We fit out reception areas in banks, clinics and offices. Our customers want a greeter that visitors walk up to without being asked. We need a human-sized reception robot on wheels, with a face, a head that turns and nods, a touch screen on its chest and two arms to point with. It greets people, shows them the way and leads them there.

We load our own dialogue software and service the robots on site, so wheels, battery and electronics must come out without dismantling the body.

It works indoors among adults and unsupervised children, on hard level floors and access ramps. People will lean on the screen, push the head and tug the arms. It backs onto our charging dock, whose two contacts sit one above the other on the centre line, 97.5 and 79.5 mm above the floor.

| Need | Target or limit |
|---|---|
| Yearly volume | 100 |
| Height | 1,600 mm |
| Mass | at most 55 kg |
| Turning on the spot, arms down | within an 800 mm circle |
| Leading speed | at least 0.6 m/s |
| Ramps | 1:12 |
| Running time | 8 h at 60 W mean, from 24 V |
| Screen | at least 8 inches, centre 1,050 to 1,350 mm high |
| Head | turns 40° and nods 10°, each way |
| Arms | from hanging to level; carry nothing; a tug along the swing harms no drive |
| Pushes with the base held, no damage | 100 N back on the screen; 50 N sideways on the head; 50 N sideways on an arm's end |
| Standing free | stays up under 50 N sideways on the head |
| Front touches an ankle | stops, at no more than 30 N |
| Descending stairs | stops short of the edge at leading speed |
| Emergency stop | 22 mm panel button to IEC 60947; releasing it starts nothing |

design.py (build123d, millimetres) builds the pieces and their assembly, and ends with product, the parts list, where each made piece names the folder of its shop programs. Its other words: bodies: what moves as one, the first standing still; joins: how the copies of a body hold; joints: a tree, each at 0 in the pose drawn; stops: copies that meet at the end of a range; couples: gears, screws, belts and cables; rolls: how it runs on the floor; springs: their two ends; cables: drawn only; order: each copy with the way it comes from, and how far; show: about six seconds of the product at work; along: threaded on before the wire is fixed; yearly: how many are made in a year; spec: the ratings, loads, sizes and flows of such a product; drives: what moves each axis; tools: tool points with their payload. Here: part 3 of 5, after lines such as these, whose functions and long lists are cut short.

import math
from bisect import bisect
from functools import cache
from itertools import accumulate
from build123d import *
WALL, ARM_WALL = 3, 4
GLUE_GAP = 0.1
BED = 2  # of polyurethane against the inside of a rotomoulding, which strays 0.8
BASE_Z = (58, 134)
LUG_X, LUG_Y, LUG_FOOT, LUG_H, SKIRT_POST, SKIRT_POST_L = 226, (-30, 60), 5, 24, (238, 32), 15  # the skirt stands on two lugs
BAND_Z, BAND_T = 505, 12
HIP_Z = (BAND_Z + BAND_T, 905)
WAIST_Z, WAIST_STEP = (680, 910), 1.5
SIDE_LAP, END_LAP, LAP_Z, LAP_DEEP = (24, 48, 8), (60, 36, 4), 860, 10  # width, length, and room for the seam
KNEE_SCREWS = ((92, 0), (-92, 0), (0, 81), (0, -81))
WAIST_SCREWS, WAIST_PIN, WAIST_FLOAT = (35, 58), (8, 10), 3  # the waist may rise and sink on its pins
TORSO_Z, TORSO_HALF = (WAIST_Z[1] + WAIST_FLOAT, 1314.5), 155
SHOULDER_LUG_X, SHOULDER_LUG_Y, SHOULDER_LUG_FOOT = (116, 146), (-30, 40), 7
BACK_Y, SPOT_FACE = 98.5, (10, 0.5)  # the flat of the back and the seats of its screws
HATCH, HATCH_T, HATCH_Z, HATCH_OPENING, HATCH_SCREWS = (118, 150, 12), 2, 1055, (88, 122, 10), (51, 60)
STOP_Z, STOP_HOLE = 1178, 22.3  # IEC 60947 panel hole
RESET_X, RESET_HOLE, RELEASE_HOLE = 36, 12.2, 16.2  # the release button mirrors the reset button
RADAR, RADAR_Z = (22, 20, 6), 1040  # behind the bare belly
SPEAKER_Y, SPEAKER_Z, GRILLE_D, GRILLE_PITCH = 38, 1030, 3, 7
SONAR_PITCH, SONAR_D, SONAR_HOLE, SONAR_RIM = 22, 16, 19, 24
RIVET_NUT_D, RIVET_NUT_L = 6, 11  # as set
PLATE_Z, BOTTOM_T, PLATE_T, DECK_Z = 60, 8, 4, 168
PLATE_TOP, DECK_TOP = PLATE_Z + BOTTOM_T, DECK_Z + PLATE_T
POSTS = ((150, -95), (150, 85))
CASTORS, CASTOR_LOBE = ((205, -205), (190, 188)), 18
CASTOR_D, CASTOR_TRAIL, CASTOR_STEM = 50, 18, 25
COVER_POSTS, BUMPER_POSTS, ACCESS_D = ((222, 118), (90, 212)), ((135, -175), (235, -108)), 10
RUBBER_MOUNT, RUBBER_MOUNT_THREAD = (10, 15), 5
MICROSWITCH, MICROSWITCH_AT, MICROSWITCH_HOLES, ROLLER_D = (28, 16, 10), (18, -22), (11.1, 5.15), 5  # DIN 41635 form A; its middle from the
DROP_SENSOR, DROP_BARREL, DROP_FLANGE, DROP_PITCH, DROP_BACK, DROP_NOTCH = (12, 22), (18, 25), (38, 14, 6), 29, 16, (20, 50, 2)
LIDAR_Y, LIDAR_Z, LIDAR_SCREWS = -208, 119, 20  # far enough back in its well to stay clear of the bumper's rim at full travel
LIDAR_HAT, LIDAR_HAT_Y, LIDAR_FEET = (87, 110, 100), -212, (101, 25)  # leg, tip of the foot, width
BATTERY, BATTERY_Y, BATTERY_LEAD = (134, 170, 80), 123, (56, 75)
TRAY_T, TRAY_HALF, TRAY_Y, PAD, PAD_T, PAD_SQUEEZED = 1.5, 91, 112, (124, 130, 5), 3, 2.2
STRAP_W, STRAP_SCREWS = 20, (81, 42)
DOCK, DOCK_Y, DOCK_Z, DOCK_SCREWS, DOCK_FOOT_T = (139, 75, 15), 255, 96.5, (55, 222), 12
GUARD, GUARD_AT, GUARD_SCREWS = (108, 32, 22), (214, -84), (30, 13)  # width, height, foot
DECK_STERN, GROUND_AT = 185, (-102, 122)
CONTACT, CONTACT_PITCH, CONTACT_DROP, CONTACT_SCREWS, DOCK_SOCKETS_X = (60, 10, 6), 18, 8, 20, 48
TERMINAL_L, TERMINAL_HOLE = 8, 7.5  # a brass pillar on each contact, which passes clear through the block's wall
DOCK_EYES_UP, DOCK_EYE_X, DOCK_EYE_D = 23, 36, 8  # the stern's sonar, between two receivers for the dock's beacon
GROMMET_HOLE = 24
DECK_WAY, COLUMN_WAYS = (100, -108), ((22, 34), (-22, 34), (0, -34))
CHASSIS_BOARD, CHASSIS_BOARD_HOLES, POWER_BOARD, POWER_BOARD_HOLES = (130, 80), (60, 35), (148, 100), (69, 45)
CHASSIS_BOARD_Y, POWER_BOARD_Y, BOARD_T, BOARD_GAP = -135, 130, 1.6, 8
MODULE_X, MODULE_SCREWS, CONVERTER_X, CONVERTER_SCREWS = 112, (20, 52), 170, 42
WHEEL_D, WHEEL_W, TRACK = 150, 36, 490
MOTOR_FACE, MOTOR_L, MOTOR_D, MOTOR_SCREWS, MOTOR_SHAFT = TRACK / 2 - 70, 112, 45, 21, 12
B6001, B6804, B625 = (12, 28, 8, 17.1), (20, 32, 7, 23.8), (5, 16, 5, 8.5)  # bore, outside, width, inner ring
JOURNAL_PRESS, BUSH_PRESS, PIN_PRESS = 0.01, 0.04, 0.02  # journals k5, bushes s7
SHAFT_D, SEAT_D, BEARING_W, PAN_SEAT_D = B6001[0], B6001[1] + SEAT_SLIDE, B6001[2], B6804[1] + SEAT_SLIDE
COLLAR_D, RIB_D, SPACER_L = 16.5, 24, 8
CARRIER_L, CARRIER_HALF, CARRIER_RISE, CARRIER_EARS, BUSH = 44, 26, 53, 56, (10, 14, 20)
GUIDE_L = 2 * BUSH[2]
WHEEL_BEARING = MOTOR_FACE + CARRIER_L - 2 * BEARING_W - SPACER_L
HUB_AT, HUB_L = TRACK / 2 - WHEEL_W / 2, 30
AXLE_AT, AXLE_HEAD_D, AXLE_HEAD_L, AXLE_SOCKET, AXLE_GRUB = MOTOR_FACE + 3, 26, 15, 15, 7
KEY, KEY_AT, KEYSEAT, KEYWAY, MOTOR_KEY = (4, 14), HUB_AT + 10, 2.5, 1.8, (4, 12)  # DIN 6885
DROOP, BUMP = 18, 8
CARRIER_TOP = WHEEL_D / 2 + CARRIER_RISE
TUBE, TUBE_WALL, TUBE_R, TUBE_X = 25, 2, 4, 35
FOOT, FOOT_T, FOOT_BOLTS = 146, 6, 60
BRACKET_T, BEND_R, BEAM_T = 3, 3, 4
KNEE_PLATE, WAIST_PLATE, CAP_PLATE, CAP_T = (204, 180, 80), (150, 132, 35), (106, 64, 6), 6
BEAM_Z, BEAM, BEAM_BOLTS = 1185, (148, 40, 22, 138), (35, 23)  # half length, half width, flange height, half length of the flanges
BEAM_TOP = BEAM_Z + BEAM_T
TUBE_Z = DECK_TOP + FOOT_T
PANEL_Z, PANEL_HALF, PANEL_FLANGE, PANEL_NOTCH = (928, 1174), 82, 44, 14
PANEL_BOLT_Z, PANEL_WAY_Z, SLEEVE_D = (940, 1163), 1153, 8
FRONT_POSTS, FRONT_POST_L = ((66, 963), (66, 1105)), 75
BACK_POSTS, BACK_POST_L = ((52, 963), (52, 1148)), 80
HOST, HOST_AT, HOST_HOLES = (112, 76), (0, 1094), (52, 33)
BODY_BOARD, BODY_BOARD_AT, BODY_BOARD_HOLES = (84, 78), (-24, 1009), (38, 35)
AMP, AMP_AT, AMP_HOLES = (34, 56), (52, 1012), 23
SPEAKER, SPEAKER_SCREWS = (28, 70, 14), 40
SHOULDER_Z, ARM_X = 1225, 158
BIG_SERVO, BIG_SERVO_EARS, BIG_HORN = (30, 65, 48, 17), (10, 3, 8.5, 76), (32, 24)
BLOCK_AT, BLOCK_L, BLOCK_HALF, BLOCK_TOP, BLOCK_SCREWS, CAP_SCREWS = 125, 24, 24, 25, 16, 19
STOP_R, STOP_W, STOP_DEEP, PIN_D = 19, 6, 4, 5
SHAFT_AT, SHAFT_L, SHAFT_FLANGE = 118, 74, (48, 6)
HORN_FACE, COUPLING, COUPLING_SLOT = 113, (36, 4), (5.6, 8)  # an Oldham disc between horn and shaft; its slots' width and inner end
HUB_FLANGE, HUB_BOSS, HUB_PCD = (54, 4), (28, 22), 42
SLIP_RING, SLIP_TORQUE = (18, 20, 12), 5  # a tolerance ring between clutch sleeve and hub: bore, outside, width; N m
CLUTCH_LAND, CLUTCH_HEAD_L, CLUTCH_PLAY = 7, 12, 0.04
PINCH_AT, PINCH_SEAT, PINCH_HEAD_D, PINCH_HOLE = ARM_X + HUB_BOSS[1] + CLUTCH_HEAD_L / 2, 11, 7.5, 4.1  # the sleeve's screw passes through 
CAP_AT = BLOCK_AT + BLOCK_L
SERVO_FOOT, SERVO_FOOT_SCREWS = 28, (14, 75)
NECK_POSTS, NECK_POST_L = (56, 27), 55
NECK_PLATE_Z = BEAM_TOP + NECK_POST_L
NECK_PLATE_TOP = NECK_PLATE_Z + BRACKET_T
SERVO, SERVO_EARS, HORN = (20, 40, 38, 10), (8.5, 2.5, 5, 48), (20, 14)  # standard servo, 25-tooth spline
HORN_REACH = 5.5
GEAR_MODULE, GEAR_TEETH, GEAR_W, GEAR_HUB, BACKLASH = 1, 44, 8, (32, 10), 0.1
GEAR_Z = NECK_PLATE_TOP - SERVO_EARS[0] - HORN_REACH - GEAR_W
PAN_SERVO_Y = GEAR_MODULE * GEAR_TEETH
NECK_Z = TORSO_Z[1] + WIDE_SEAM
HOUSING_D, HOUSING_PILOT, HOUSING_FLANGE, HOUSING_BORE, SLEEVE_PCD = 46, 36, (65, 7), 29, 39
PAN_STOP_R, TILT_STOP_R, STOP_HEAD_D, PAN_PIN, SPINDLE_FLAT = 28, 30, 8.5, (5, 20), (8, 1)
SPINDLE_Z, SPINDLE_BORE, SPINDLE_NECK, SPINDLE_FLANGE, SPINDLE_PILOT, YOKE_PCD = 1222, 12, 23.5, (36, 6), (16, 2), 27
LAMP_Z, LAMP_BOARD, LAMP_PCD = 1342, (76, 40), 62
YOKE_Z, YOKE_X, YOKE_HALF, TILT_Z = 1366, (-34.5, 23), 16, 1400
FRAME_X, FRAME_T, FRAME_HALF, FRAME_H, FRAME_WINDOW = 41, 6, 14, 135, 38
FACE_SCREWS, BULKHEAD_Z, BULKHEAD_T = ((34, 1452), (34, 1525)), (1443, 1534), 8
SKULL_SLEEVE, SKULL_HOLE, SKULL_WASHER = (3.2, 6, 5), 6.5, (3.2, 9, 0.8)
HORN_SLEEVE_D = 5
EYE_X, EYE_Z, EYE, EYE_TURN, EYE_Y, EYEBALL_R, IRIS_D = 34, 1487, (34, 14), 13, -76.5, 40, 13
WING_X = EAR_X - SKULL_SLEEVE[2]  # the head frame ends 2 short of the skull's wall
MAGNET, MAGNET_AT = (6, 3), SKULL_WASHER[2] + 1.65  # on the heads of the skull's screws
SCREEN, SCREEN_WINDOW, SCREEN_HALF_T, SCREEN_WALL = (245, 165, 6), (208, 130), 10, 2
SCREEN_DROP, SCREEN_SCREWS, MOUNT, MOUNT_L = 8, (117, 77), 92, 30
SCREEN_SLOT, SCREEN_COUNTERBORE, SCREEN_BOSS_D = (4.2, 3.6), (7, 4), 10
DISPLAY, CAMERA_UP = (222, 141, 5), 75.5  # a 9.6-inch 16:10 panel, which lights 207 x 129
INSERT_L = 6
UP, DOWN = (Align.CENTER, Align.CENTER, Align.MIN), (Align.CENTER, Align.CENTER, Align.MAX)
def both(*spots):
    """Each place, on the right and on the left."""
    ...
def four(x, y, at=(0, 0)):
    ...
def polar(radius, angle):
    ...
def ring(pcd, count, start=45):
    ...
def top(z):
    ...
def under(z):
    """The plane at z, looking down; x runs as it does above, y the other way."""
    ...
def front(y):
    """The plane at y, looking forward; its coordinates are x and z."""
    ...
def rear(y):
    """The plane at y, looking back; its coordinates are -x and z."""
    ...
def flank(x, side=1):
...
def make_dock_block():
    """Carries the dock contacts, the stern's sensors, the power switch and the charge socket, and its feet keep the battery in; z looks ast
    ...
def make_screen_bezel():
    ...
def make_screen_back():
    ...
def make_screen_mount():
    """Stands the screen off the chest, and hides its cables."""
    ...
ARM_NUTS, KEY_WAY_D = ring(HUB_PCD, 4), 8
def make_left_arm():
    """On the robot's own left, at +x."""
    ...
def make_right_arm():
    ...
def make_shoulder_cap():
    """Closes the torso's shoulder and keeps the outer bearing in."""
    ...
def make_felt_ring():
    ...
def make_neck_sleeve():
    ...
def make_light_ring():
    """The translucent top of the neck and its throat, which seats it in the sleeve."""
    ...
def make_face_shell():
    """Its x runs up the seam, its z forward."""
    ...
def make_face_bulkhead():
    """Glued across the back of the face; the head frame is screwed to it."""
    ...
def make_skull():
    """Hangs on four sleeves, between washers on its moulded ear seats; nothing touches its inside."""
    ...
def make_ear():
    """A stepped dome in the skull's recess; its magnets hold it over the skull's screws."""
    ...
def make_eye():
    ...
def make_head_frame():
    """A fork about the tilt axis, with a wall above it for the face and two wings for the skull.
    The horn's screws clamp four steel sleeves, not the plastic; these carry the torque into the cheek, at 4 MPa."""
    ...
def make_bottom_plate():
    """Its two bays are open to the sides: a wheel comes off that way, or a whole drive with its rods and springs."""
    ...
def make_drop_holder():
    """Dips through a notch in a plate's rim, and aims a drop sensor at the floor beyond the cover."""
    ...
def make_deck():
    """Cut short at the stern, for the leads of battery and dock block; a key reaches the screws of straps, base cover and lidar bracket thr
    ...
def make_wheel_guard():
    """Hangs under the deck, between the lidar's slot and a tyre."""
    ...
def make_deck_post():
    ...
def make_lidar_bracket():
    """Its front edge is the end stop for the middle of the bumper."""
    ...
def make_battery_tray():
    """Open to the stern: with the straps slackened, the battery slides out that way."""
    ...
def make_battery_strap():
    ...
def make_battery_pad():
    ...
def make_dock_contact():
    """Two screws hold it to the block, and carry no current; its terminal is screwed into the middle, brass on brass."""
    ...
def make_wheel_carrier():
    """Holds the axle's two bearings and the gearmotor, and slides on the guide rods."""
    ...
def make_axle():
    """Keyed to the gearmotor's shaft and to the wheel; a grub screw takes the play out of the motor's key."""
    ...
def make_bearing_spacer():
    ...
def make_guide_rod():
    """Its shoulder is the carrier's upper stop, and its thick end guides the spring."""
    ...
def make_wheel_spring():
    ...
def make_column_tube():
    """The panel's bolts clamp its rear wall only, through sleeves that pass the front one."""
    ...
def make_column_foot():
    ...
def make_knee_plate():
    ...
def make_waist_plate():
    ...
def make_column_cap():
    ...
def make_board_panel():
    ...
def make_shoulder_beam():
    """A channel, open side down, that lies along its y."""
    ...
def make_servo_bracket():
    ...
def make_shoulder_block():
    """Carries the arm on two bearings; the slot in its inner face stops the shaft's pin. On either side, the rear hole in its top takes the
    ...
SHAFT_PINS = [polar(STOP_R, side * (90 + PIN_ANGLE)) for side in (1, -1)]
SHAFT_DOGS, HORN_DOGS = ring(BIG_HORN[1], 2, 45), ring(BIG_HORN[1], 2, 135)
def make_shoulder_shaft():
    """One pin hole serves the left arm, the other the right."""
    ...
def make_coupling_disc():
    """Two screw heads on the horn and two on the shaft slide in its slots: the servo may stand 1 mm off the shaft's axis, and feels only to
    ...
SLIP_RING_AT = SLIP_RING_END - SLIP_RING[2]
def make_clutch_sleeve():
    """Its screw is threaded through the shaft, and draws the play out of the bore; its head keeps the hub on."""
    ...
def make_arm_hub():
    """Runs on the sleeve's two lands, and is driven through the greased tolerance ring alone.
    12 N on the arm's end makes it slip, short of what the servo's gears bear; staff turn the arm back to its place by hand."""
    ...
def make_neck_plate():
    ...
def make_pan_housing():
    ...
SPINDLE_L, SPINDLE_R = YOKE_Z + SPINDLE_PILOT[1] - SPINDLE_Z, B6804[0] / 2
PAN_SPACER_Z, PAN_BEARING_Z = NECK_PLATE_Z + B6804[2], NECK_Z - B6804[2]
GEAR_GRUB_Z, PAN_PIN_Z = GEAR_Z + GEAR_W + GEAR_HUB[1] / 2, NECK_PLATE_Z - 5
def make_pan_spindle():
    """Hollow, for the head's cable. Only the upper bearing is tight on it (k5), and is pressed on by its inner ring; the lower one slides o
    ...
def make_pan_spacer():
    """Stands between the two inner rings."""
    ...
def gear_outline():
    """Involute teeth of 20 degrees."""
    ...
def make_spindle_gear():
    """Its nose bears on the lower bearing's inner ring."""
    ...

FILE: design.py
def make_servo_gear():
    with BuildPart() as gear:
        extrude(gear_outline(), amount=GEAR_W, dir=(0, 0, 1))
        holes(top(GEAR_W), [(0, 0)], 6, GEAR_W)
        holes(top(GEAR_W), ring(HORN[1], 4), clear(3), GEAR_W)
    return gear.part


YOKE_AXIS = TILT_Z - YOKE_Z
YOKE_LINE = [(YOKE_X[0], YOKE_AXIS + 12), (YOKE_X[0], BRACKET_T / 2), (YOKE_X[1], BRACKET_T / 2), (YOKE_X[1], YOKE_AXIS + 15)]
YOKE_PINS = [(y, YOKE_AXIS + z) for y, z in [(0, 0), *TILT_STOPS]]
YOKE_SERVO_HOLES = [(y, YOKE_AXIS + x) for x, y in servo_holes(SERVO, SERVO_EARS)]

def make_yoke():
    """The tilt servo sits in one arm; the other carries the idler bearing's pin and the two stops."""
    wide, long, _, end = SERVO
    face, middle, idler = flank(YOKE_X[1] + BRACKET_T / 2), (long / 2 - end, YOKE_AXIS), flank(BRACKET_T / 2 - YOKE_X[0], -1)
    with BuildPart() as yoke:
        folded(YOKE_LINE, BRACKET_T, BEND_R, YOKE_HALF)
        with BuildSketch(face):
            with Locations(middle):
                RectangleRounded(SERVO_EARS[3] + 12, 30, 3)
        extrude(amount=-BRACKET_T)
        window(face, (long + 1, wide + 1, 1), BRACKET_T, middle)
        holes(face, YOKE_SERVO_HOLES, 3, BRACKET_T)
        with BuildSketch(idler):
            with Locations((0, YOKE_AXIS + 10)):
                RectangleRounded(64, 30, 6)
        extrude(amount=-BRACKET_T)
        holes(idler, YOKE_PINS, 5.2, BRACKET_T)
        holes(top(BRACKET_T), [(0, 0)], SPINDLE_PILOT[0] + 0.2, BRACKET_T)
        holes(top(BRACKET_T), ring(YOKE_PCD, 4), clear(3), BRACKET_T)
    return yoke.part


# ================================================================== circuit boards

def make_board(size, screws):
    with BuildPart() as board:
        with BuildSketch():
            RectangleRounded(*size, 3)
        extrude(amount=BOARD_T)
        holes(top(BOARD_T), screws, 3.2, BOARD_T)
    return board.part


def make_power_board():
    return make_board(POWER_BOARD, four(*POWER_BOARD_HOLES))


def make_chassis_board():
    return make_board(CHASSIS_BOARD, four(*CHASSIS_BOARD_HOLES))


def make_body_board():
    return make_board(BODY_BOARD, four(*BODY_BOARD_HOLES))


def make_lamp_board():
    with BuildPart() as board:
        Cylinder(LAMP_BOARD[0] / 2, BOARD_T, align=UP)
        Hole(LAMP_BOARD[1] / 2)
        holes(top(BOARD_T), ring(LAMP_PCD, 3, 30), 3.2, BOARD_T)
    return board.part


# ================================================================== standard parts

def hexagon(across_flats, z0, z1, mode=Mode.ADD):
    with BuildSketch(top(z0)) as sketch:
        RegularPolygon(across_flats / 2, 6, major_radius=False)
    extrude(sketch.sketch, amount=z1 - z0, mode=mode)


@cache
def cap_screw(m, length):
    """ISO 4762."""
    head, key = {3: (5.5, 2.5), 4: (7, 3), 5: (8.5, 4), 6: (10, 5), 8: (13, 6)}[m]
    with BuildPart() as screw:
        turned([(0, -length), (m / 2, -length), (m / 2, 0), (head / 2, 0), (head / 2, 0.9 * m), (0.45 * head, m), (0, m)])
        hexagon(key, 0.45 * m, m, Mode.SUBTRACT)
    return screw.part


@cache
def button_screw(m, length):
    """ISO 7380."""
    head, high = 1.9 * m, 0.55 * m
    with BuildPart() as screw:
        turned([(0, -length), (m / 2, -length), (m / 2, 0), (head / 2, 0), (head / 2, 0.15 * high), (0.4 * head, 0.65 * high, m / 2), (0.22 * head, high), (0, high)])
        hexagon({3: 2, 4: 2.5, 5: 3}[m], 0.3 * high, high, Mode.SUBTRACT)
    return screw.part


@cache
def sunk_screw(m, length):
    """ISO 10642."""
    with BuildPart() as screw:
        turned([(0, -length), (m / 2, -length), (m / 2, -0.62 * m), (1.12 * m, 0), (0, 0)])
        hexagon({3: 2, 4: 2.5}[m], -0.4 * m, 0, Mode.SUBTRACT)
    return screw.part


@cache
def grub_screw(m, length):
    """ISO 4026."""
    with BuildPart() as screw:
        turned([(0, -length), (0.38 * m, -length), (m / 2, 0.12 * m - length), (m / 2, 0), (0, 0)])
        hexagon(m / 2, -0.39 * length, 0, Mode.SUBTRACT)
    return screw.part


@cache
def lock_nut(m):
    """ISO 7040."""
    flats, high, total = {5: (8, 4.7, 6.2), 8: (13, 6.8, 9.2), 10: (16, 8.4, 11.4)}[m]
    with BuildPart() as nut:
        hexagon(flats, 0, high)
        with Locations((0, 0, high)):
            Cone(0.47 * flats, 0.4 * flats, total - high, align=UP)
        Hole(m / 2)
    return nut.part


def thin_nut(m, flats, high):
    with BuildPart() as nut:
        hexagon(flats, 0, high)
        Hole(m / 2)
    return nut.part


@cache
def bushing(bore, outside, length, align=UP):
    """Washers, bushes, buffers, sleeves, inserts and rivet nuts."""
    with BuildPart() as part:
        Cylinder(outside / 2, length, align=align)
        Hole(bore / 2)
    return part.part


def inner_ring(size):
    return bushing(size[0], size[3], size[2])


def outer_ring(size):
    return bushing(size[3] + 0.1, size[1], size[2])


def tolerance_ring():
    return bushing(SLIP_RING[0] - CLUTCH_PLAY - BUSH_PRESS, SLIP_RING[1] + BUSH_PRESS, SLIP_RING[2])


STUD_L = 6


@cache
def pillar(m, length):
    """A hexagonal spacer with a stud below and a tapped hole above."""
    with BuildPart() as part:
        hexagon({3: 5.5, 4: 7}[m], 0, length)
        Cylinder(m / 2, STUD_L, align=DOWN)
        holes(top(length), [(0, 0)], m, min(length - 1.5, 10))
    return part.part


def rubber_mount():
    """A rubber bobbin with a stud below and a tapped insert above."""
    with BuildPart() as mount:
        Cylinder(RUBBER_MOUNT[0] / 2, RUBBER_MOUNT[1], align=UP)
        Cylinder(2, STUD_L, align=DOWN)
        holes(top(RUBBER_MOUNT[1]), [(0, 0)], 4, RUBBER_MOUNT_THREAD)
    return mount.part


def dowel(d, length):
    """ISO 2338."""
    with BuildPart() as pin:
        Cylinder(d / 2, length, align=UP)
        chamfer(pin.edges().filter_by(GeomType.CIRCLE), d / 10)
    return pin.part


def magnet():
    with BuildPart() as disc:
        Cylinder(MAGNET[0] / 2, MAGNET[1], align=UP)
        chamfer(disc.edges().filter_by(GeomType.CIRCLE), 0.15)
    return disc.part


LUG_T, LUG_REACH = 1, 11


def ring_lug(m):
    with BuildPart() as lug:
        Cylinder(4, LUG_T, align=UP)
        add([box((-2, 2), (0, LUG_REACH), (0, LUG_T)), box((-2, 2), (5, LUG_REACH), (0, 4))])
        Hole(m / 2 + 0.15)
    return lug.part


def parallel_key(wide, long):
    with BuildPart() as key:
        with BuildSketch():
            SlotOverall(long, wide, rotation=90)
        extrude(amount=wide)
    return key.part


def grommet(t):
    r = GROMMET_HOLE / 2
    with BuildPart() as part:
        turned([(r - 2, -2), (r + 2.5, -2, 1), (r + 2.5, 0), (r, 0), (r, t), (r + 2.5, t), (r + 2.5, t + 2, 1), (r - 2, t + 2)])
    return part.part


def cable_sleeve():
    """Soft, and 0.2 larger than the spindle's bore."""
    r = SPINDLE_BORE / 2
    with BuildPart() as part:
        turned([(r - 1.5, -6), (r - 0.4, -6), (r + 0.1, -5), (r + 0.1, 0), (r + 1.5, 0), (r + 1.5, 2, 0.7), (r - 1.5, 2, 1)])
    return part.part



MOTOR_FLANGE_T = 4


def gearmotor_case():
    """Square flange, planetary gearbox, motor and encoder cap; its shaft points along z."""
    r = MOTOR_D / 2
    with BuildPart() as case:
        turned([(0, -MOTOR_L), (r - 3, -MOTOR_L, 2), (r - 3, 16 - MOTOR_L), (r - 1, 16 - MOTOR_L), (r - 1, -42), (r, -42), (r, 0),
                (B6001[1] / 2 - 0.01, 0), (B6001[1] / 2 - 0.01, 2), (0, 2)])
        with BuildSketch():
            RectangleRounded(2 * CARRIER_HALF, 2 * CARRIER_HALF, 4)
        extrude(amount=-MOTOR_FLANGE_T)
        holes(top(0), four(MOTOR_SCREWS, MOTOR_SCREWS), clear(4), MOTOR_FLANGE_T)
        holes(top(2), [(0, 0)], MOTOR_SHAFT + 0.04, 16)
        add(box((-14, 14), (0, r + 3), (4 - MOTOR_L, 14 - MOTOR_L)))
    return case.part


def gearmotor_shaft():
    tip = AXLE_AT + AXLE_SOCKET - 1 - MOTOR_FACE
    with BuildPart() as shaft:
        turned([(0, -14), (MOTOR_SHAFT / 2 - 0.01, -14), (MOTOR_SHAFT / 2 - 0.01, tip - 0.5), (MOTOR_SHAFT / 2 - 0.5, tip), (0, tip)])
        with BuildSketch(rear(MOTOR_SHAFT / 2)):
            with Locations((0, AXLE_AT + AXLE_GRUB - MOTOR_FACE)):
                SlotOverall(*MOTOR_KEY[::-1], rotation=90)
        extrude(amount=-KEYSEAT, mode=Mode.SUBTRACT)
    return shaft.part


def drive_wheel():
    """A rubber tyre on a keyed aluminium centre."""
    r, bore = WHEEL_D / 2, SHAFT_D / 2 + 0.01
    with BuildPart() as wheel:
        turned([(bore, 0), (15, 0), (15, 13), (r - 20, 13), (r - 20, 0), (r, 0, 6), (r, WHEEL_W, 6), (r - 20, WHEEL_W), (r - 20, 21), (15, 21),
                (15, HUB_L), (bore, HUB_L)])
        holes(top(WHEEL_W), ring(70, 6, 0), 22, WHEEL_W)
        add(box((-KEY[0] / 2, KEY[0] / 2), (0, SHAFT_D / 2 + KEYWAY), (0, HUB_L)), mode=Mode.SUBTRACT)
    return wheel.part


CASTOR_RACE = PLATE_Z - 4


def castor_stem():
    """Upper race and M10 stem; z = 0 is the floor."""
    with BuildPart() as stem:
        turned([(0, CASTOR_RACE), (19, CASTOR_RACE), (19, PLATE_Z, 2), (5, PLATE_Z), (5, PLATE_Z + CASTOR_STEM), (0, PLATE_Z + CASTOR_STEM)])
        bosses(top(CASTOR_RACE - 4), [(0, 0)], 10, 4)
    return stem.part


def castor_fork():
    r, crown = CASTOR_D / 2, CASTOR_RACE - 4
    with BuildPart() as fork:
        with BuildSketch(flank(-13)):
            add(outline((-14, crown + 2), (14, crown + 2), (CASTOR_TRAIL + 10, r - 7, 7), (CASTOR_TRAIL - 7, r - 7, 7)))
        extrude(amount=26)
        add(box((-11, 11), (-30, 40), (0, crown)), mode=Mode.SUBTRACT)
        bosses(top(crown), [(0, 0)], 40, 4)
        holes(top(crown + 4), [(0, 0)], 10.1, 4)
        bosses(flank(-15), [(CASTOR_TRAIL, r)], 6, 30)
    return fork.part


def castor_wheel():
    r = CASTOR_D / 2
    with BuildPart() as wheel:
        turned([(3.05, -10.8), (8, -10.8), (8, -9), (r, -9, 4), (r, 9, 4), (8, 9), (8, 10.8), (3.05, 10.8)])
    return wheel.part


def battery():
    """A hard case with a grip in its rear end, and its lead's gland on top."""
    with BuildPart() as pack:
        Box(*BATTERY, align=UP)
        fillet(pack.edges(), 4)
        window(rear(BATTERY[1] / 2), (70, 16, 6), 10, (0, 50))
        bosses(top(BATTERY[2]), [BATTERY_LEAD], 12, 5)
    return pack.part


def lidar():
    with BuildPart() as unit:
        turned([(0, 0), (38, 0), (38, 19, 2), (35, 19), (33, 41, 4), (0, 41)])
        holes(under(0), four(LIDAR_SCREWS, LIDAR_SCREWS), 3, 7)
        add(box((-6, 6), (30, 41), (2, 9)))
    return unit.part


def drop_sensor():
    """z = 0 is its window."""
    with BuildPart() as sensor:
        Cylinder(DROP_SENSOR[0] / 2, DROP_SENSOR[1], align=DOWN)
        holes(top(0), [(0, 0)], DROP_SENSOR[0] - 3, 0.5)
    return sensor.part


def dock_eye():
    """z = 0 is the back of the wall that it looks through."""
    with BuildPart() as eye:
        turned([(0, -8), (5.5, -8), (5.5, 0), (DOCK_EYE_D / 2, 0), (DOCK_EYE_D / 2, WALL + 2, 2), (0, WALL + 2)])
    return eye.part


def sonar():
    """Two transducers on their board, with a socket behind."""
    with BuildPart() as unit:
        bosses(top(-10), SONAR_EYES, SONAR_D, 12)
        holes(top(2), SONAR_EYES, SONAR_D - 4, 1)
        add(box((-22, 22), (-10, 10), (-11.6, -10)))
        add(box((-6, 6), (-3, 3), (-18, -11.6)))
    return unit.part


def cased_unit(size, screws, fins):
    """A finned case on a mounting plate, with a socket strip at each end."""
    wide, long, high = size
    with BuildPart() as unit:
        with BuildSketch():
            RectangleRounded(wide, 2 * max(y for _, y in screws) + 10, 3)
        extrude(amount=2)
        Box(wide, long, high, align=UP)
        with Locations((0, 0, high)):
            with GridLocations(wide / (fins + 1), 0, fins, 1):
                Box(3, long - 32, 5, align=DOWN, mode=Mode.SUBTRACT)
        with Locations((0, long / 2 - 7, high), (0, 7 - long / 2, high)):
            Box(wide - 8, 9, 4, align=UP)
        holes(top(2), screws, clear(3), 2)
    return unit.part


MODULE, CONVERTER = (56, 92, 24), (44, 70, 18)
CONVERTER_HOLES = [(0, CONVERTER_SCREWS), (0, -CONVERTER_SCREWS)]
SOCKET_H = 9


def bare_module(size, screws, sink):
    """A board with a heat sink, and a socket strip along its upper and its lower edge."""
    with BuildPart() as unit:
        with BuildSketch():
            RectangleRounded(*size, 3)
        extrude(amount=BOARD_T)
        with Locations((0, 0, BOARD_T)):
            with GridLocations(sink / 5, 0, 5, 1):
                Box(1.5, sink, 12, align=UP)
        reach = size[1] / 2 - (5 if len(screws) == 4 else 14)
        with Locations((0, reach, BOARD_T), (0, -reach, BOARD_T)):
            Box(size[0] - (22 if len(screws) == 4 else 4), 7, SOCKET_H, align=UP)
        holes(top(BOARD_T), screws, 3.2, BOARD_T)
    return unit.part


def servo_case(size, ears, m):
    """z = 0 is the face of its ears that looks toward the output."""
    wide, long, high, end = size
    with BuildPart() as case:
        with BuildSketch(top(ears[0])):
            with Locations((0, long / 2 - end)):
                RectangleRounded(wide, long, 1.5)
        extrude(amount=-high)
        with BuildSketch():
            with Locations((0, long / 2 - end)):
                RectangleRounded(wide, ears[3] + 2 * m, 1.5)
        extrude(amount=-ears[1])
        holes(top(0), servo_holes(size, ears), clear(m), ears[1])
        holes(top(ears[0]), [(0, 0)], 8.04, 8)
    return case.part


HORN_T = 3.5


def servo_output(horn):
    """The spline with its metal disc horn; z = 0 is the horn's face."""
    with BuildPart() as output:
        Cylinder(horn[0] / 2, HORN_T, align=DOWN)
        Cylinder(4, HORN_REACH + 8, align=DOWN)
        holes(top(0), ring(horn[1], 4), 3, HORN_T)
    return output.part


def speaker():
    with BuildPart() as unit:
        with BuildSketch():
            SlotOverall(2 * SPEAKER_SCREWS + 10, 10, rotation=90)
        extrude(amount=2)
        with BuildSketch():
            RectangleRounded(*SPEAKER[:2], 4)
        extrude(amount=SPEAKER[2])
        window(top(SPEAKER[2]), (20, 36, 9), 1.5)
        holes(top(2), [(0, SPEAKER_SCREWS), (0, -SPEAKER_SCREWS)], clear(3), 2)
    return unit.part


def display():
    with BuildPart() as panel:
        Box(*DISPLAY, align=DOWN)
        add(box((-10, 10), (8, 16), (-DISPLAY[2] - 4, -DISPLAY[2])))
    return panel.part


def camera():
    with BuildPart() as module:
        Box(30, 9, 4, align=DOWN)
        Cylinder(2.1, SCREEN_WALL - 0.3, align=UP)
    return module.part


def small_module(*size):
    with BuildPart() as module:
        Box(*size, align=UP)
    return module.part


def microphone_array():
    with BuildPart() as strip:
        Box(114, 12, BOARD_T, align=DOWN)
        bosses(top(0), MIC_PORTS, 4, 2)
        add(box((-7, 7), (-3, 3), (-6, -BOARD_T)))
        holes(top(0), MIC_SCREWS, 3.2, BOARD_T)
    return strip.part


def iris():
    with BuildPart() as lens:
        turned([(0, 0), (IRIS_D / 2, 0), (IRIS_D / 2, 2), (IRIS_D / 4, 2.8, 6), (0, 2.8)])
    return lens.part


STOP_DEPTH = 40


def stop_button():
    with BuildPart() as button:
        turned([(0, -STOP_DEPTH), (10, -STOP_DEPTH), (10, -14), (11, -14), (11, 0), (15, 0), (14, 7), (8, 7), (8, 13), (20, 15), (20, 21, 2), (10, 26, 20), (0, 26)])
    return button.part


RESET_DEPTH = 20


def reset_button():
    with BuildPart() as button:
        turned([(0, -RESET_DEPTH), (5, -RESET_DEPTH), (5, -10), (6, -10), (6, 0), (8, 0), (7, 3), (4.5, 3), (4.5, 2.5), (0, 2.5)])
    return button.part


RELEASE_DEPTH = 30


def release_button():
    with BuildPart() as button:
        turned([(0, -RELEASE_DEPTH), (7, -RELEASE_DEPTH), (7, -12), (8, -12), (8, 0), (10, 0), (9, 4), (6.5, 4), (6.5, 6, 1), (0, 6)])
    return button.part


def microswitch():
    """Lies on its side, with the tip of its roller at the origin; the leaf bends on once the contact has opened."""
    (x, y), (long, deep, _), r = MICROSWITCH_AT, MICROSWITCH, ROLLER_D / 2
    root = (x + long / 2 - 4, y + deep / 2 - 0.5)
    with BuildPart() as switch:
        with Locations(MICROSWITCH_AT):
            Box(*MICROSWITCH)
        extrude(outline(root, (root[0], root[1] + 0.5), (0, 0.5 - r), (0, -r)), amount=2, both=True)
        bosses(top(-2.5), [(0, -r)], ROLLER_D, 5)
        holes(top(MICROSWITCH[2] / 2), SWITCH_HOLES, 3.2, MICROSWITCH[2])
    return switch.part


def rocker_switch():
    with BuildPart() as switch:
        Box(19, 12.7, 11, align=DOWN)
        Box(7.8, 4.8, 17.1, align=DOWN)
        Box(21, 15, 2, align=UP)
        extrude(Plane.XZ * outline((-8.3, 2), (8.3, 2), (8.3, 5.1), (0, 3.1), (-8.3, 3.1)), amount=5, both=True)
    return switch.part


def charge_socket():
    with BuildPart() as jack:
        turned([(0, -13), (3.25, -13), (3.25, -8), (4, -8), (4, 0), (5, 0), (5, 2), (2.85, 2), (2.85, -7), (0, -7)])
    return jack.part


# ================================================================== assembly

SIDES = (1, -1)  # the robot's left, at +x, then its right
WHEEL_AXES = [axis_plane(WHEEL_D / 2, side) for side in SIDES]
ARM_AXES = [axis_plane(SHOULDER_Z, side) for side in SIDES]
ARM_SHAFTS = [Plane(axis.origin, x_dir=(0, 1, 0), z_dir=axis.z_dir) for axis in ARM_AXES]
SPEAKERS = [flank(PANEL_HALF, side).shift_origin((side * PANEL_HALF, SPEAKER_Y, SPEAKER_Z)) for side in SIDES]
PAN_GEAR = Plane((0, PAN_SERVO_Y, GEAR_Z + GEAR_W), x_dir=(*polar(1, 180 / GEAR_TEETH), 0), z_dir=(0, 0, 1))
IDLER = flank(FRAME_X + FRAME_T, -1).shift_origin((-FRAME_X - FRAME_T, 0, TILT_Z))
IDLER_GAP = FRAME_X + FRAME_T - B625[2] + YOKE_X[0] - BRACKET_T / 2
BATTERY_Z = PLATE_TOP + TRAY_T + PAD_SQUEEZED
DECK_BOARD_Z, PANEL_BOARD_Y = DECK_TOP + BOARD_GAP, PANEL_Y + BOARD_GAP
KNEE_PLATE_Z, WAIST_PLATE_Z = BAND_Z - PLATE_T, WAIST_Z[1] - WALL - WAIST_FLOAT - PLATE_T
COVER_POST_L = BASE_Z[1] - WALL - PLATE_TOP
BUMPER_POST_L = COVER_POST_L - RUBBER_MOUNT[1]
BUFFER_T = CARRIER_TOP - GUIDE_L - DROOP - PLATE_TOP
HORN_AT, PIN_L, WASHER_T, M3_WASHER_T = SERVO_EARS[0] + HORN_REACH, 10, 0.8, 0.5
FLIP = Rot(180, 0, 0)
TERMINALS = [Plane(DOCK_PLANE.from_local_coords((*at, -TERMINAL_L)), x_dir=(0, 0, -side), z_dir=(0, -1, 0)) for side, at in zip(SIDES, CONTACTS)]
WING_SEATS = [Plane(place) for side, spots in zip(SIDES, SKULL_HOLES) for place in on(flank(WING_X, side), spots)]
EAR_SEATS = [EARS[0], Plane(EARS[1].origin, x_dir=EARS[0].x_dir, z_dir=EARS[1].z_dir)]


def stand(part, planes, spots=((0, 0),), z=0, turn=Location()):
    """Copies of a part at spots on each plane, z above it."""
    return [place * turn * part for plane in (planes if isinstance(planes, list) else [planes]) for place in on(plane, spots, z)]


def opposite(plane):
    """A plane, and the same half a turn round the robot."""
    return [Plane(Rot(0, 0, turn) * plane.location) for turn in (0, 180)]


def behind(spots):
    """Places (x, height) on a plane that looks back."""
    return [(-x, z) for x, z in spots]


if __name__ == "__main__":
    O = [(0, 0)]
    floor = Plane.XY
    m3_insert, m4_insert, rivet_nut = bushing(3, 4, INSERT_L, DOWN), bushing(4, 5, INSERT_L, DOWN), bushing(4, RIVET_NUT_D, RIVET_NUT_L, DOWN)
    m3_washer, m4_washer, spacer = bushing(3.2, 7, M3_WASHER_T), bushing(4.3, 9, WASHER_T), make_bearing_spacer()
    wheel_seats, arm_seats = ([at, at + BEARING_W + SPACER_L] for at in (WHEEL_BEARING, BLOCK_AT))
    pan_seats = (NECK_PLATE_Z, PAN_BEARING_Z)
    castors, ways = both(*CASTORS), grommet(PLATE_T)
    vesa = [(x, y + SCREEN_DROP) for x, y in VESA_HOLES]
    assembly = Compound(children=[
        # chassis
        Pos(0, 0, PLATE_Z) * make_bottom_plate(),  # Bottom plate-1
        *stand(castor_stem(), floor, castors),  # Castor stem
        *stand(castor_fork(), floor, castors),  # Castor fork
        *stand(castor_wheel(), floor, [(x, y + CASTOR_TRAIL) for x, y in castors], CASTOR_D / 2, Rot(0, 90, 0)),  # Castor wheel
        *stand(lock_nut(10), floor, castors, PLATE_TOP),  # Castor nut
        *stand(make_drop_holder(), DROPS),  # Drop holder
        *stand(drop_sensor(), DROP_LENSES),  # Drop sensor
        *stand(button_screw(3, 12), DROPS, DROP_HOLES, DROP_FLANGE[2]),  # Drop sensor screw
        *stand(microswitch(), BUMPER_SWITCHES),  # Bumper switch
        *stand(button_screw(3, 16), floor, SWITCH_SCREWS, PLATE_TOP + MICROSWITCH[2]),  # Switch screw
        Pos(0, LIDAR_HAT_Y, PLATE_TOP) * make_lidar_bracket(),  # Lidar bracket-1
        Pos(0, LIDAR_Y, LIDAR_Z) * lidar(),  # Lidar-1
        *stand(button_screw(3, 8), floor, four(LIDAR_SCREWS, LIDAR_SCREWS, (0, LIDAR_Y)), LIDAR_Z - BRACKET_T, FLIP),  # Lidar screw
        *stand(button_screw(4, 8), floor, LIDAR_HAT_SCREWS, PLATE_TOP + BRACKET_T),  # Lidar bracket screw
        Pos(0, TRAY_Y, PLATE_TOP) * Rot(0, 0, 90) * make_battery_tray(),  # Battery tray-1
        *stand(make_battery_pad(), [top(PLATE_TOP + TRAY_T), top(BATTERY_Z + BATTERY[2])], [(0, TRAY_Y)]),  # Battery pad
        Pos(0, BATTERY_Y, BATTERY_Z) * battery(),  # Battery-1
        *stand(make_battery_strap(), floor, [(0, TRAY_Y + k * STRAP_SCREWS[1]) for k in SIDES], PLATE_TOP + TRAY_T),  # Battery strap
        *stand(button_screw(4, 8), floor, STRAP_HOLES, PLATE_TOP + 2 * TRAY_T),  # Strap screw
        DOCK_PLANE.location * make_dock_block(),  # Dock block-1
        *stand(make_dock_contact(), DOCK_PLANE, CONTACTS),  # Dock contact
        *stand(m3_washer, DOCK_PLANE, CONTACT_HOLES, -WALL, FLIP),  # Contact washer
        *stand(button_screw(3, 8), DOCK_PLANE, CONTACT_HOLES, -WALL - M3_WASHER_T, FLIP),  # Contact screw
        *stand(pillar(3, TERMINAL_L), TERMINALS, O, -TERMINAL_L),  # Terminal pillar
        *stand(ring_lug(3), TERMINALS),  # Terminal lug
        *stand(m3_washer, TERMINALS, O, LUG_T),  # Terminal washer
        *stand(button_screw(3, 6), TERMINALS, O, LUG_T + M3_WASHER_T),  # Terminal screw
        *stand(dock_eye(), DOCK_PLANE, DOCK_EYES, -WALL),  # Dock eye
        *stand(rocker_switch(), DOCK_PLANE, [(DOCK_SOCKETS_X, 4)]),  # Power switch
        *stand(charge_socket(), DOCK_PLANE, [(-DOCK_SOCKETS_X, 4)]),  # Charge socket
        *stand(thin_nut(8, 13, 4), DOCK_PLANE, [(-DOCK_SOCKETS_X, 4)], -WALL, FLIP),  # Socket nut
        *stand(button_screw(4, 16), floor, both(DOCK_SCREWS), PLATE_TOP + DOCK_FOOT_T),  # Dock block screw
        *stand(make_deck_post(), floor, both(*POSTS), PLATE_TOP),  # Deck post
        *stand(cap_screw(6, 16), floor, both(*POSTS), PLATE_Z, FLIP),  # Post screw
        *stand(cap_screw(6, 16), floor, both(*POSTS), DECK_TOP),  # Post screw
        *stand(pillar(4, COVER_POST_L), floor, both(*COVER_POSTS), PLATE_TOP),  # Cover pillar
        Location() * make_left_stern_cover(),  # Left stern cover-1
        Location() * make_right_stern_cover(),  # Right stern cover-1
        *stand(button_screw(4, 10), floor, both(*COVER_POSTS), BASE_Z[1]),  # Cover screw
        *stand(pillar(4, BUMPER_POST_L), floor, both(*BUMPER_POSTS), PLATE_TOP),  # Bumper pillar
        *stand(rubber_mount(), floor, both(*BUMPER_POSTS), PLATE_TOP + BUMPER_POST_L),  # Bumper mount
        Location() * make_base_cover(),  # Base cover-1
        *stand(m4_washer, floor, both(*BUMPER_POSTS), BASE_Z[1]),  # Bumper washer
        *stand(button_screw(4, 8), floor, both(*BUMPER_POSTS), BASE_Z[1] + WASHER_T),  # Bumper screw
        # wheel drives
        *stand(make_wheel_carrier(), WHEEL_AXES, O, MOTOR_FACE),  # Wheel carrier
        *[copy for axis in WHEEL_AXES for at in wheel_seats for copy in stand(outer_ring(B6001), axis, O, at)],  # Wheel bearing outer
        *[copy for axis in WHEEL_AXES for at in wheel_seats for copy in stand(inner_ring(B6001), axis, O, at)],  # Wheel bearing inner
        *[copy for axis in WHEEL_AXES for at in wheel_seats for copy in stand(spacer, axis, O, at + BEARING_W)],  # Bearing spacer
        *stand(make_axle(), WHEEL_AXES, O, AXLE_AT),  # Axle
        *stand(gearmotor_case(), WHEEL_AXES, O, MOTOR_FACE),  # Gearmotor
        *stand(gearmotor_shaft(), WHEEL_AXES, O, MOTOR_FACE),  # Gearmotor shaft
        *stand(cap_screw(4, 12), WHEEL_AXES, four(MOTOR_SCREWS, MOTOR_SCREWS), MOTOR_FACE - MOTOR_FLANGE_T, FLIP),  # Motor screw
        *stand(parallel_key(*MOTOR_KEY), WHEEL_AXES, [(0, MOTOR_SHAFT / 2 - KEYSEAT)], AXLE_AT + AXLE_GRUB, Rot(-90, 0, 0)),  # Motor key
        *stand(grub_screw(5, 5), WHEEL_AXES, [(0, MOTOR_SHAFT / 2 - KEYSEAT + KEY[0] + 5)], AXLE_AT + AXLE_GRUB, Rot(-90, 0, 0)),  # Axle grub screw
        *stand(parallel_key(*KEY), WHEEL_AXES, [(0, SHAFT_D / 2 - KEYSEAT)], KEY_AT, Rot(-90, 0, 0)),  # Wheel key
        *stand(drive_wheel(), WHEEL_AXES, O, HUB_AT),  # Drive wheel
        *stand(bushing(5.3, 18, 2), WHEEL_AXES, O, HUB_AT + HUB_L),  # Wheel washer
        *stand(button_screw(5, 12), WHEEL_AXES, O, HUB_AT + HUB_L + 2),  # Wheel screw
        *stand(bushing(BUSH[0], BUSH[1] + BUSH_PRESS, BUSH[2]), [top(CARRIER_TOP - BUSH[2]), top(CARRIER_TOP - GUIDE_L)], RODS),  # Guide bush
        *stand(bushing(9.5, 18, BUFFER_T), floor, RODS, PLATE_TOP),  # Buffer
        *stand(make_guide_rod(), floor, RODS, PLATE_TOP),  # Guide rod
        *stand(make_wheel_spring(), floor, RODS, CARRIER_TOP),  # Wheel spring
        *stand(cap_screw(5, 16), floor, RODS, PLATE_Z, FLIP),  # Rod screw
        *stand(cap_screw(5, 16), floor, RODS, DECK_TOP),  # Rod screw
        # deck
        Pos(0, 0, DECK_Z) * make_deck(),  # Deck-1
        *stand(ways, floor, O + both(DECK_WAY), DECK_Z),  # Grommet
        *stand(make_wheel_guard(), floor, both(GUARD_AT), DECK_Z, Rot(0, 0, 90)),  # Wheel guard
        *stand(button_screw(4, 6), floor, GUARD_HOLES, DECK_Z - TRAY_T, FLIP),  # Guard screw
        *stand(ring_lug(4), [top(DECK_TOP), top(PLATE_TOP)], [GROUND_AT]),  # Ground lug
        *stand(button_screw(4, 6), [top(DECK_TOP), top(PLATE_TOP)], [GROUND_AT], LUG_T),  # Ground screw
        *stand(pillar(3, BOARD_GAP), floor, DECK_BOARD_SCREWS, DECK_TOP),  # Board pillar
        Pos(0, CHASSIS_BOARD_Y, DECK_BOARD_Z) * make_chassis_board(),  # Chassis board-1
        Pos(0, POWER_BOARD_Y, DECK_BOARD_Z) * make_power_board(),  # Power board-1
        *stand(button_screw(3, 6), floor, DECK_BOARD_SCREWS, DECK_BOARD_Z + BOARD_T),  # Board screw
        Pos(MODULE_X, 0, DECK_TOP) * cased_unit(MODULE, four(*MODULE_SCREWS), 7),  # Motor driver-1
        Pos(-MODULE_X, 0, DECK_TOP) * cased_unit(MODULE, four(*MODULE_SCREWS), 5),  # Navigation computer-1
        Pos(CONVERTER_X, 0, DECK_TOP) * cased_unit(CONVERTER, CONVERTER_HOLES, 5),  # Servo converter-1
        Pos(-CONVERTER_X, 0, DECK_TOP) * cased_unit(CONVERTER, CONVERTER_HOLES, 5),  # Host converter-1
        *stand(button_screw(3, 6), floor, DECK_UNIT_SCREWS, DECK_TOP + 2),  # Unit screw
        # column
        Pos(0, 0, DECK_TOP) * make_column_foot(),  # Column foot-1
        *stand(make_column_tube(), floor, TUBES, TUBE_Z),  # Column tube
        Pos(0, 0, KNEE_PLATE_Z) * make_knee_plate(),  # Knee plate-1

        Pos(0, 0, WAIST_PLATE_Z) * make_waist_plate(),  # Waist plate-1
        Pos(0, 0, BEAM_Z - CAP_T) * make_column_cap(),  # Column cap-1
        *stand(cap_screw(8, 20), floor, four(FOOT_BOLTS, FOOT_BOLTS), TUBE_Z),  # Column bolt
        *stand(lock_nut(8), floor, four(FOOT_BOLTS, FOOT_BOLTS), DECK_Z, FLIP),  # Column nut
        *stand(ways, [top(KNEE_PLATE_Z), top(WAIST_PLATE_Z)], COLUMN_WAYS),  # Grommet
        # skirt, hips and waist
        Location() * make_skirt(),  # Skirt-1
        Location() * make_skirt_door(),  # Skirt door-1
        Location() * make_left_lug(),  # Left lug-1
        Location() * make_right_lug(),  # Right lug-1
        DOOR_SEATS[2].location * make_left_top_lug(),  # Left top lug-1
        DOOR_SEATS[3].location * make_right_top_lug(),  # Right top lug-1
        *stand(pillar(4, SKIRT_POST_L), floor, both(SKIRT_POST), DECK_TOP),  # Skirt pillar
        *stand(m4_washer, floor, both(SKIRT_POST), LUG_Z + LUG_FOOT),  # Shell washer
        *stand(button_screw(4, 12), floor, both(SKIRT_POST), LUG_Z + LUG_FOOT + WASHER_T),  # Skirt screw
        *stand(bushing(4.3, 10, 1), DOOR_SEATS),  # Door washer
        *stand(button_screw(4, 10), DOOR_SEATS, O, 1),  # Door screw
        Location() * make_knee_band(),  # Knee band-1
        Location() * make_hip_shell(),  # Hip shell-1
        Location() * make_waist_shell(),  # Waist shell-1
        *stand(make_bed(LAP_SEATS[0], *SIDE_LAP), opposite(LAP_SEATS[0])),  # Side bed
        *stand(make_bed(LAP_SEATS[1], *END_LAP), LAP_SEATS[1]),  # Front bed
        *stand(make_bed(LAP_SEATS[2], *END_LAP), LAP_SEATS[2]),  # Back bed
        *stand(make_side_lap(), opposite(LAP_SEATS[0]), O, -BED),  # Side lap
        *stand(make_front_lap(), LAP_SEATS[1], O, -BED),  # Front lap
        *stand(make_back_lap(), LAP_SEATS[2], O, -BED),  # Back lap
        *stand(make_sonar_bezel(), SONAR_SEATS, O, 2 * GLUE_GAP),  # Sonar bezel
        *stand(sonar(), SONAR_SEATS, O, 2 * GLUE_GAP),  # Sonar
        *stand(cap_screw(4, 25), floor, KNEE_SCREWS, KNEE_PLATE_Z, FLIP),  # Knee screw
        *stand(bushing(4.2, *WAIST_PIN), floor, four(*WAIST_SCREWS), WAIST_PLATE_Z + PLATE_T),  # Waist pin
        *stand(button_screw(4, 16), floor, four(*WAIST_SCREWS), WAIST_PLATE_Z + PLATE_T + WAIST_PIN[1]),  # Waist screw
        # board panel
        *stand(make_board_panel(), rear(TUBE / 2), [(0, PANEL_MID)]),  # Board panel
        *stand(button_screw(5, 40), rear(PANEL_Y), behind(PANEL_BOLTS)),  # Panel bolt
        *stand(bushing(5.2, SLEEVE_D, TUBE), front(TUBE / 2 - TUBE_WALL), PANEL_BOLTS),  # Panel sleeve
        *stand(lock_nut(5), front(-TUBE / 2 - TUBE_WALL), PANEL_BOLTS),  # Panel nut
        *stand(grommet(BRACKET_T), rear(TUBE / 2), [(0, PANEL_WAY_Z)]),  # Panel grommet
        *stand(pillar(3, BOARD_GAP), rear(PANEL_Y), behind(PANEL_BOARD_SCREWS)),  # Board pillar
        *stand(bare_module(HOST, four(*HOST_HOLES), 30), rear(PANEL_BOARD_Y), behind([HOST_AT])),  # Host computer
        *stand(make_body_board(), rear(PANEL_BOARD_Y), behind([BODY_BOARD_AT])),  # Body board
        *stand(bare_module(AMP, [(0, AMP_HOLES), (0, -AMP_HOLES)], 14), rear(PANEL_BOARD_Y), behind([AMP_AT])),  # Amplifier
        *stand(button_screw(3, 6), rear(PANEL_BOARD_Y + BOARD_T), behind(PANEL_BOARD_SCREWS)),  # Board screw
        *stand(speaker(), SPEAKERS),  # Speaker
        *stand(button_screw(3, 6), SPEAKERS, [(0, SPEAKER_SCREWS), (0, -SPEAKER_SCREWS)], 2),  # Speaker screw
        # shoulders
        Pos(0, 0, BEAM_Z) * Rot(0, 0, 90) * make_shoulder_beam(),  # Shoulder beam-1
        *stand(cap_screw(6, 10), floor, four(*BEAM_BOLTS), BEAM_TOP),  # Beam bolt
        *[Rot(0, 0, 90 - 90 * side) * Pos(SERVO_BRACKET_X, 0, BEAM_TOP) * bracket for bracket in [make_servo_bracket()] for side in SIDES],  # Servo bracket
        *stand(button_screw(4, 8), floor, four(*SERVO_FOOT_SCREWS[::-1]), BEAM_Z, FLIP),  # Bracket screw
        *stand(servo_case(BIG_SERVO, BIG_SERVO_EARS, 4), ARM_AXES, O, BIG_SERVO_AT),  # Shoulder servo
        *stand(servo_output(BIG_HORN), ARM_AXES, O, HORN_FACE),  # Shoulder horn
        *stand(button_screw(4, 8), ARM_AXES, servo_holes(BIG_SERVO, BIG_SERVO_EARS), BIG_SERVO_AT),  # Shoulder servo screw
        *stand(make_shoulder_shaft(), ARM_SHAFTS, O, SHAFT_AT),  # Shoulder shaft
        *stand(cap_screw(3, 5), ARM_SHAFTS, SHAFT_DOGS, SHAFT_AT, FLIP),  # Shaft screw
        *stand(cap_screw(3, 5), ARM_SHAFTS, HORN_DOGS, HORN_FACE),  # Horn screw
        *stand(make_coupling_disc(), ARM_SHAFTS, O, (HORN_FACE + SHAFT_AT - COUPLING[1]) / 2),  # Coupling disc
        *[copy for axis, at in zip(ARM_SHAFTS, SHAFT_PINS) for copy in stand(dowel(PIN_D, PIN_L), axis, [at], SHAFT_AT)],  # Stop pin
        *stand(make_shoulder_block(), ARM_AXES, O, BLOCK_AT),  # Shoulder block
        *stand(cap_screw(5, 12), floor, four(BLOCK_AT + BLOCK_L / 2, BLOCK_SCREWS), BEAM_Z, FLIP),  # Block screw
        *[copy for axis in ARM_AXES for at in arm_seats for copy in stand(outer_ring(B6001), axis, O, at)],  # Shoulder bearing outer
        *[copy for axis in ARM_AXES for at in arm_seats for copy in stand(inner_ring(B6001), axis, O, at)],  # Shoulder bearing inner
        *stand(spacer, ARM_AXES, O, BLOCK_AT + BEARING_W),  # Bearing spacer
        *stand(make_shoulder_cap(), ARM_AXES, O, CAP_AT),  # Shoulder cap
        *stand(sunk_screw(3, 10), ARM_AXES, both((CAP_SCREWS, 0)), TORSO_HALF - 2),  # Cap screw
        *stand(make_felt_ring(), ARM_AXES, O, TORSO_HALF),  # Felt ring
        # arms
        Pos(ARM_X, 0, SHOULDER_Z) * Rot(0, 0, -90) * make_left_arm(),  # Left arm-1
        Pos(-ARM_X, 0, SHOULDER_Z) * Rot(0, 0, 90) * make_right_arm(),  # Right arm-1
        *stand(rivet_nut, ARM_AXES, ARM_NUTS, ARM_X, FLIP),  # Rivet nut
        *stand(make_clutch_sleeve(), ARM_SHAFTS, O, CAP_AT),  # Clutch sleeve
        *stand(tolerance_ring(), ARM_SHAFTS, O, CAP_AT + SLIP_RING_AT),  # Tolerance ring
        *stand(make_arm_hub(), ARM_SHAFTS, O, CAP_AT),  # Arm hub
        *stand(sunk_screw(4, 16), ARM_AXES, ARM_NUTS, ARM_X - HUB_FLANGE[1], FLIP),  # Hub screw
        *stand(cap_screw(4, 25), ARM_SHAFTS, [(PINCH_SEAT, 0)], PINCH_AT, Rot(0, 90, 0)),  # Pinch screw
        # neck
        *stand(pillar(4, NECK_POST_L), floor, four(*NECK_POSTS), BEAM_TOP),  # Neck pillar
        Pos(0, 0, NECK_PLATE_Z) * make_neck_plate(),  # Neck plate-1
        *stand(button_screw(4, 10), floor, four(*NECK_POSTS), NECK_PLATE_TOP),  # Neck plate screw
        Pos(0, 0, NECK_PLATE_Z) * make_pan_housing(),  # Pan housing-1
        *stand(cap_screw(5, 10), floor, HOUSING_SCREWS, NECK_PLATE_Z, FLIP),  # Housing screw
        *stand(outer_ring(B6804), [top(z) for z in pan_seats]),  # Pan bearing outer
        *stand(inner_ring(B6804), [top(z) for z in pan_seats]),  # Pan bearing inner
        Pos(0, 0, SPINDLE_Z) * make_pan_spindle(),  # Pan spindle-1
        Pos(0, 0, PAN_SPACER_Z) * make_pan_spacer(),  # Pan spacer-1
        Pos(0, 0, GEAR_Z) * make_spindle_gear(),  # Spindle gear-1
        *stand(grub_screw(4, 6), front(SPINDLE_FLAT[1] - SPINDLE_R - 6), [(0, GEAR_GRUB_Z)]),  # Gear grub screw
        *stand(dowel(*PAN_PIN), rear(SPINDLE_R + 0.5), [(0, PAN_PIN_Z)]),  # Pan stop pin
        *stand(servo_case(SERVO, SERVO_EARS, 3), PAN_SERVO),  # Pan servo
        *stand(servo_output(HORN), PAN_GEAR, turn=FLIP),  # Pan horn
        *stand(button_screw(3, 6), floor, PAN_SERVO_HOLES, NECK_PLATE_TOP + SERVO_EARS[1]),  # Servo screw
        *stand(make_servo_gear(), PAN_GEAR, O, -GEAR_W),  # Servo gear
        *stand(cap_screw(3, 12), PAN_GEAR, ring(HORN[1], 4), -GEAR_W, FLIP),  # Gear screw
        Pos(0, 0, NECK_Z) * make_neck_sleeve(),  # Neck sleeve-1
        *stand(button_screw(3, 8), floor, ring(SLEEVE_PCD, 3, 90), NECK_Z + WALL),  # Sleeve screw
        *stand(m3_insert, floor, ring(LAMP_PCD, 3, 30), LAMP_Z),  # Insert M3
        Pos(0, 0, LAMP_Z) * make_lamp_board(),  # Lamp board-1
        *stand(button_screw(3, 6), floor, ring(LAMP_PCD, 3, 30), LAMP_Z + BOARD_T),  # Board screw
        Pos(0, 0, NECK_Z) * make_light_ring(),  # Light ring-1
        *stand(cable_sleeve(), [top(SPINDLE_Z + SPINDLE_L), under(SPINDLE_Z)], O),  # Cable sleeve
        Pos(0, 0, YOKE_Z) * make_yoke(),  # Yoke-1
        *stand(cap_screw(3, 8), floor, ring(YOKE_PCD, 4), YOKE_Z + BRACKET_T),  # Yoke screw
        *stand(servo_case(SERVO, SERVO_EARS, 3), TILT_SERVO),  # Tilt servo
        *stand(servo_output(HORN), TILT_SERVO, O, HORN_AT),  # Tilt horn
        *stand(button_screw(3, 6), TILT_SERVO, servo_holes(SERVO, SERVO_EARS)),  # Servo screw
        # head
        Pos(0, 0, TILT_Z) * make_head_frame(),  # Head frame-1
        *stand(bushing(3.1, HORN_SLEEVE_D, FRAME_T), TILT_SERVO, ring(HORN[1], 4), HORN_AT),  # Horn sleeve
        *stand(button_screw(3, 10), TILT_SERVO, ring(HORN[1], 4), HORN_AT + FRAME_T),  # Frame screw
        *stand(outer_ring(B625), IDLER, O, -B625[2]),  # Idler bearing outer
        *stand(inner_ring(B625), IDLER, O, -B625[2]),  # Idler bearing inner
        *stand(bushing(5.2, 8, IDLER_GAP, DOWN), IDLER, O + TILT_STOPS, -B625[2]),  # Idler spacer
        *stand(cap_screw(5, 16), IDLER, TILT_STOPS, -B625[2]),  # Tilt stop
        *stand(cap_screw(5, 25), IDLER),  # Idler screw
        *stand(lock_nut(5), IDLER, O + TILT_STOPS, -B625[2] - IDLER_GAP - BRACKET_T, FLIP),  # Idler nut
        FACE_PLANE.location * make_face_shell(),  # Face-1
        Location() * make_face_bulkhead(),  # Face bulkhead-1
        *stand(m3_insert, rear(-FRAME_HALF), both(*FACE_SCREWS)),  # Insert M3
        *stand(button_screw(3, 10), rear(4 - FRAME_HALF), both(*FACE_SCREWS)),  # Face screw
        *stand(make_eye(), EYES),  # Eye
        *stand(iris(), EYES, O, -2.5),  # Iris
        Location() * make_skull(),  # Skull-1
        *stand(m3_insert, WING_SEATS),  # Insert M3
        *stand(bushing(*SKULL_SLEEVE), WING_SEATS),  # Skull sleeve
        *stand(bushing(*SKULL_WASHER), WING_SEATS, O, SKULL_SLEEVE[2]),  # Skull washer
        *stand(button_screw(3, 10), WING_SEATS, O, SKULL_SLEEVE[2] + SKULL_WASHER[2]),  # Skull screw
        *stand(make_ear(), EAR_SEATS),  # Ear
        *stand(magnet(), EAR_SEATS, EAR_MAGNETS, MAGNET_AT),  # Ear magnet
        # torso and screen
        Location() * make_torso_front(),  # Torso front-1
        Location() * make_belly_rib(),  # Belly rib-1
        Location() * make_chest_rib(),  # Chest rib-1
        *stand(make_tongue(), opposite(TONGUE_SEAT)),  # Tongue
        Location() * make_left_shoulder_lug(),  # Left shoulder lug-1
        Location() * make_right_shoulder_lug(),  # Right shoulder lug-1
        *stand(m4_washer, floor, SHOULDER_LUG_HOLES, SHOULDER_LUG_Z + SHOULDER_LUG_FOOT),  # Lug washer
        *stand(button_screw(4, 16), floor, SHOULDER_LUG_HOLES, SHOULDER_LUG_Z + SHOULDER_LUG_FOOT + WASHER_T),  # Lug screw
        *stand(m4_insert, rear(TUBE / 2 - FRONT_POST_L), both(*FRONT_POSTS)),  # Insert M4
        *stand(pillar(4, FRONT_POST_L), rear(TUBE / 2 - FRONT_POST_L), both(*FRONT_POSTS)),  # Front pillar
        *stand(button_screw(4, 10), rear(PANEL_Y), both(*FRONT_POSTS)),  # Front screw
        MIC_PLANE.location * make_microphone_holder(),  # Microphone holder-1
        *stand(m3_insert, MIC_PLANE, MIC_SCREWS, -MIC_DEEP, FLIP),  # Insert M3
        *stand(microphone_array(), MIC_PLANE, O, -MIC_DEEP),  # Microphone array
        *stand(button_screw(3, 6), MIC_PLANE, MIC_SCREWS, -MIC_DEEP - BOARD_T, FLIP),  # Board screw
        CHEST.location * make_screen_mount(),  # Screen mount-1
        SCREEN_PLANE.location * make_screen_bezel(),  # Screen bezel-1
        SCREEN_PLANE.location * make_screen_back(),  # Screen back-1
        *stand(display(), SCREEN_PLANE, O, -SCREEN_WALL),  # Display
        *stand(camera(), SCREEN_PLANE, [(0, CAMERA_UP)], -SCREEN_WALL),  # Camera
        *stand(small_module(*RADAR), RADAR_SEAT, O, -WALL - 2 * GLUE_GAP, FLIP),  # Presence sensor
        *stand(m3_insert, SCREEN_PLANE, four(*SCREEN_SCREWS), -SCREEN_HALF_T, FLIP),  # Insert M3
        *stand(button_screw(3, 12), SCREEN_PLANE, four(*SCREEN_SCREWS), SCREEN_COUNTERBORE[1] - 2 * SCREEN_HALF_T, FLIP),  # Screen screw
        *stand(m4_insert, SCREEN_PLANE, vesa, -2 * SCREEN_HALF_T, FLIP),  # Insert M4
        *stand(m4_washer, CHEST, VESA_HOLES, -WALL, FLIP),  # Shell washer
        *stand(cap_screw(4, 40), CHEST, VESA_HOLES, -WALL - WASHER_T, FLIP),  # Mount screw
        *stand(pillar(4, BACK_POST_L), rear(PANEL_Y), both(*BACK_POSTS)),  # Back pillar
        *stand(thin_nut(4, 7, 2), front(TUBE / 2), both(*BACK_POSTS)),  # Pillar nut
        Location() * make_torso_back(),  # Torso back-1
        *stand(button_screw(4, 10), rear(BACK_Y - SPOT_FACE[1]), both(*BACK_POSTS)),  # Back screw
        *stand(stop_button(), rear(BACK_Y), [(0, STOP_Z)]),  # Stop button
        *stand(thin_nut(22, 27, 4), rear(BACK_Y - WALL), [(0, STOP_Z)], turn=FLIP),  # Stop button nut
        *stand(reset_button(), rear(BACK_Y), [(-RESET_X, STOP_Z)]),  # Reset button
        *stand(thin_nut(12, 14, 3), rear(BACK_Y - WALL), [(-RESET_X, STOP_Z)], turn=FLIP),  # Reset button nut
        *stand(release_button(), rear(BACK_Y), [(RESET_X, STOP_Z)]),  # Release button
        *stand(thin_nut(16, 19, 3), rear(BACK_Y - WALL), [(RESET_X, STOP_Z)], turn=FLIP),  # Release button nut
        *stand(rivet_nut, HATCH_PLANE, four(*HATCH_SCREWS)),  # Rivet nut
        *stand(rivet_nut, floor, KNEE_SCREWS, HIP_Z[0], FLIP),  # Rivet nut
        HATCH_PLANE.location * make_hatch(),  # Hatch-1
        *stand(button_screw(4, 16), HATCH_PLANE, four(*HATCH_SCREWS), HATCH_T),  # Hatch screw
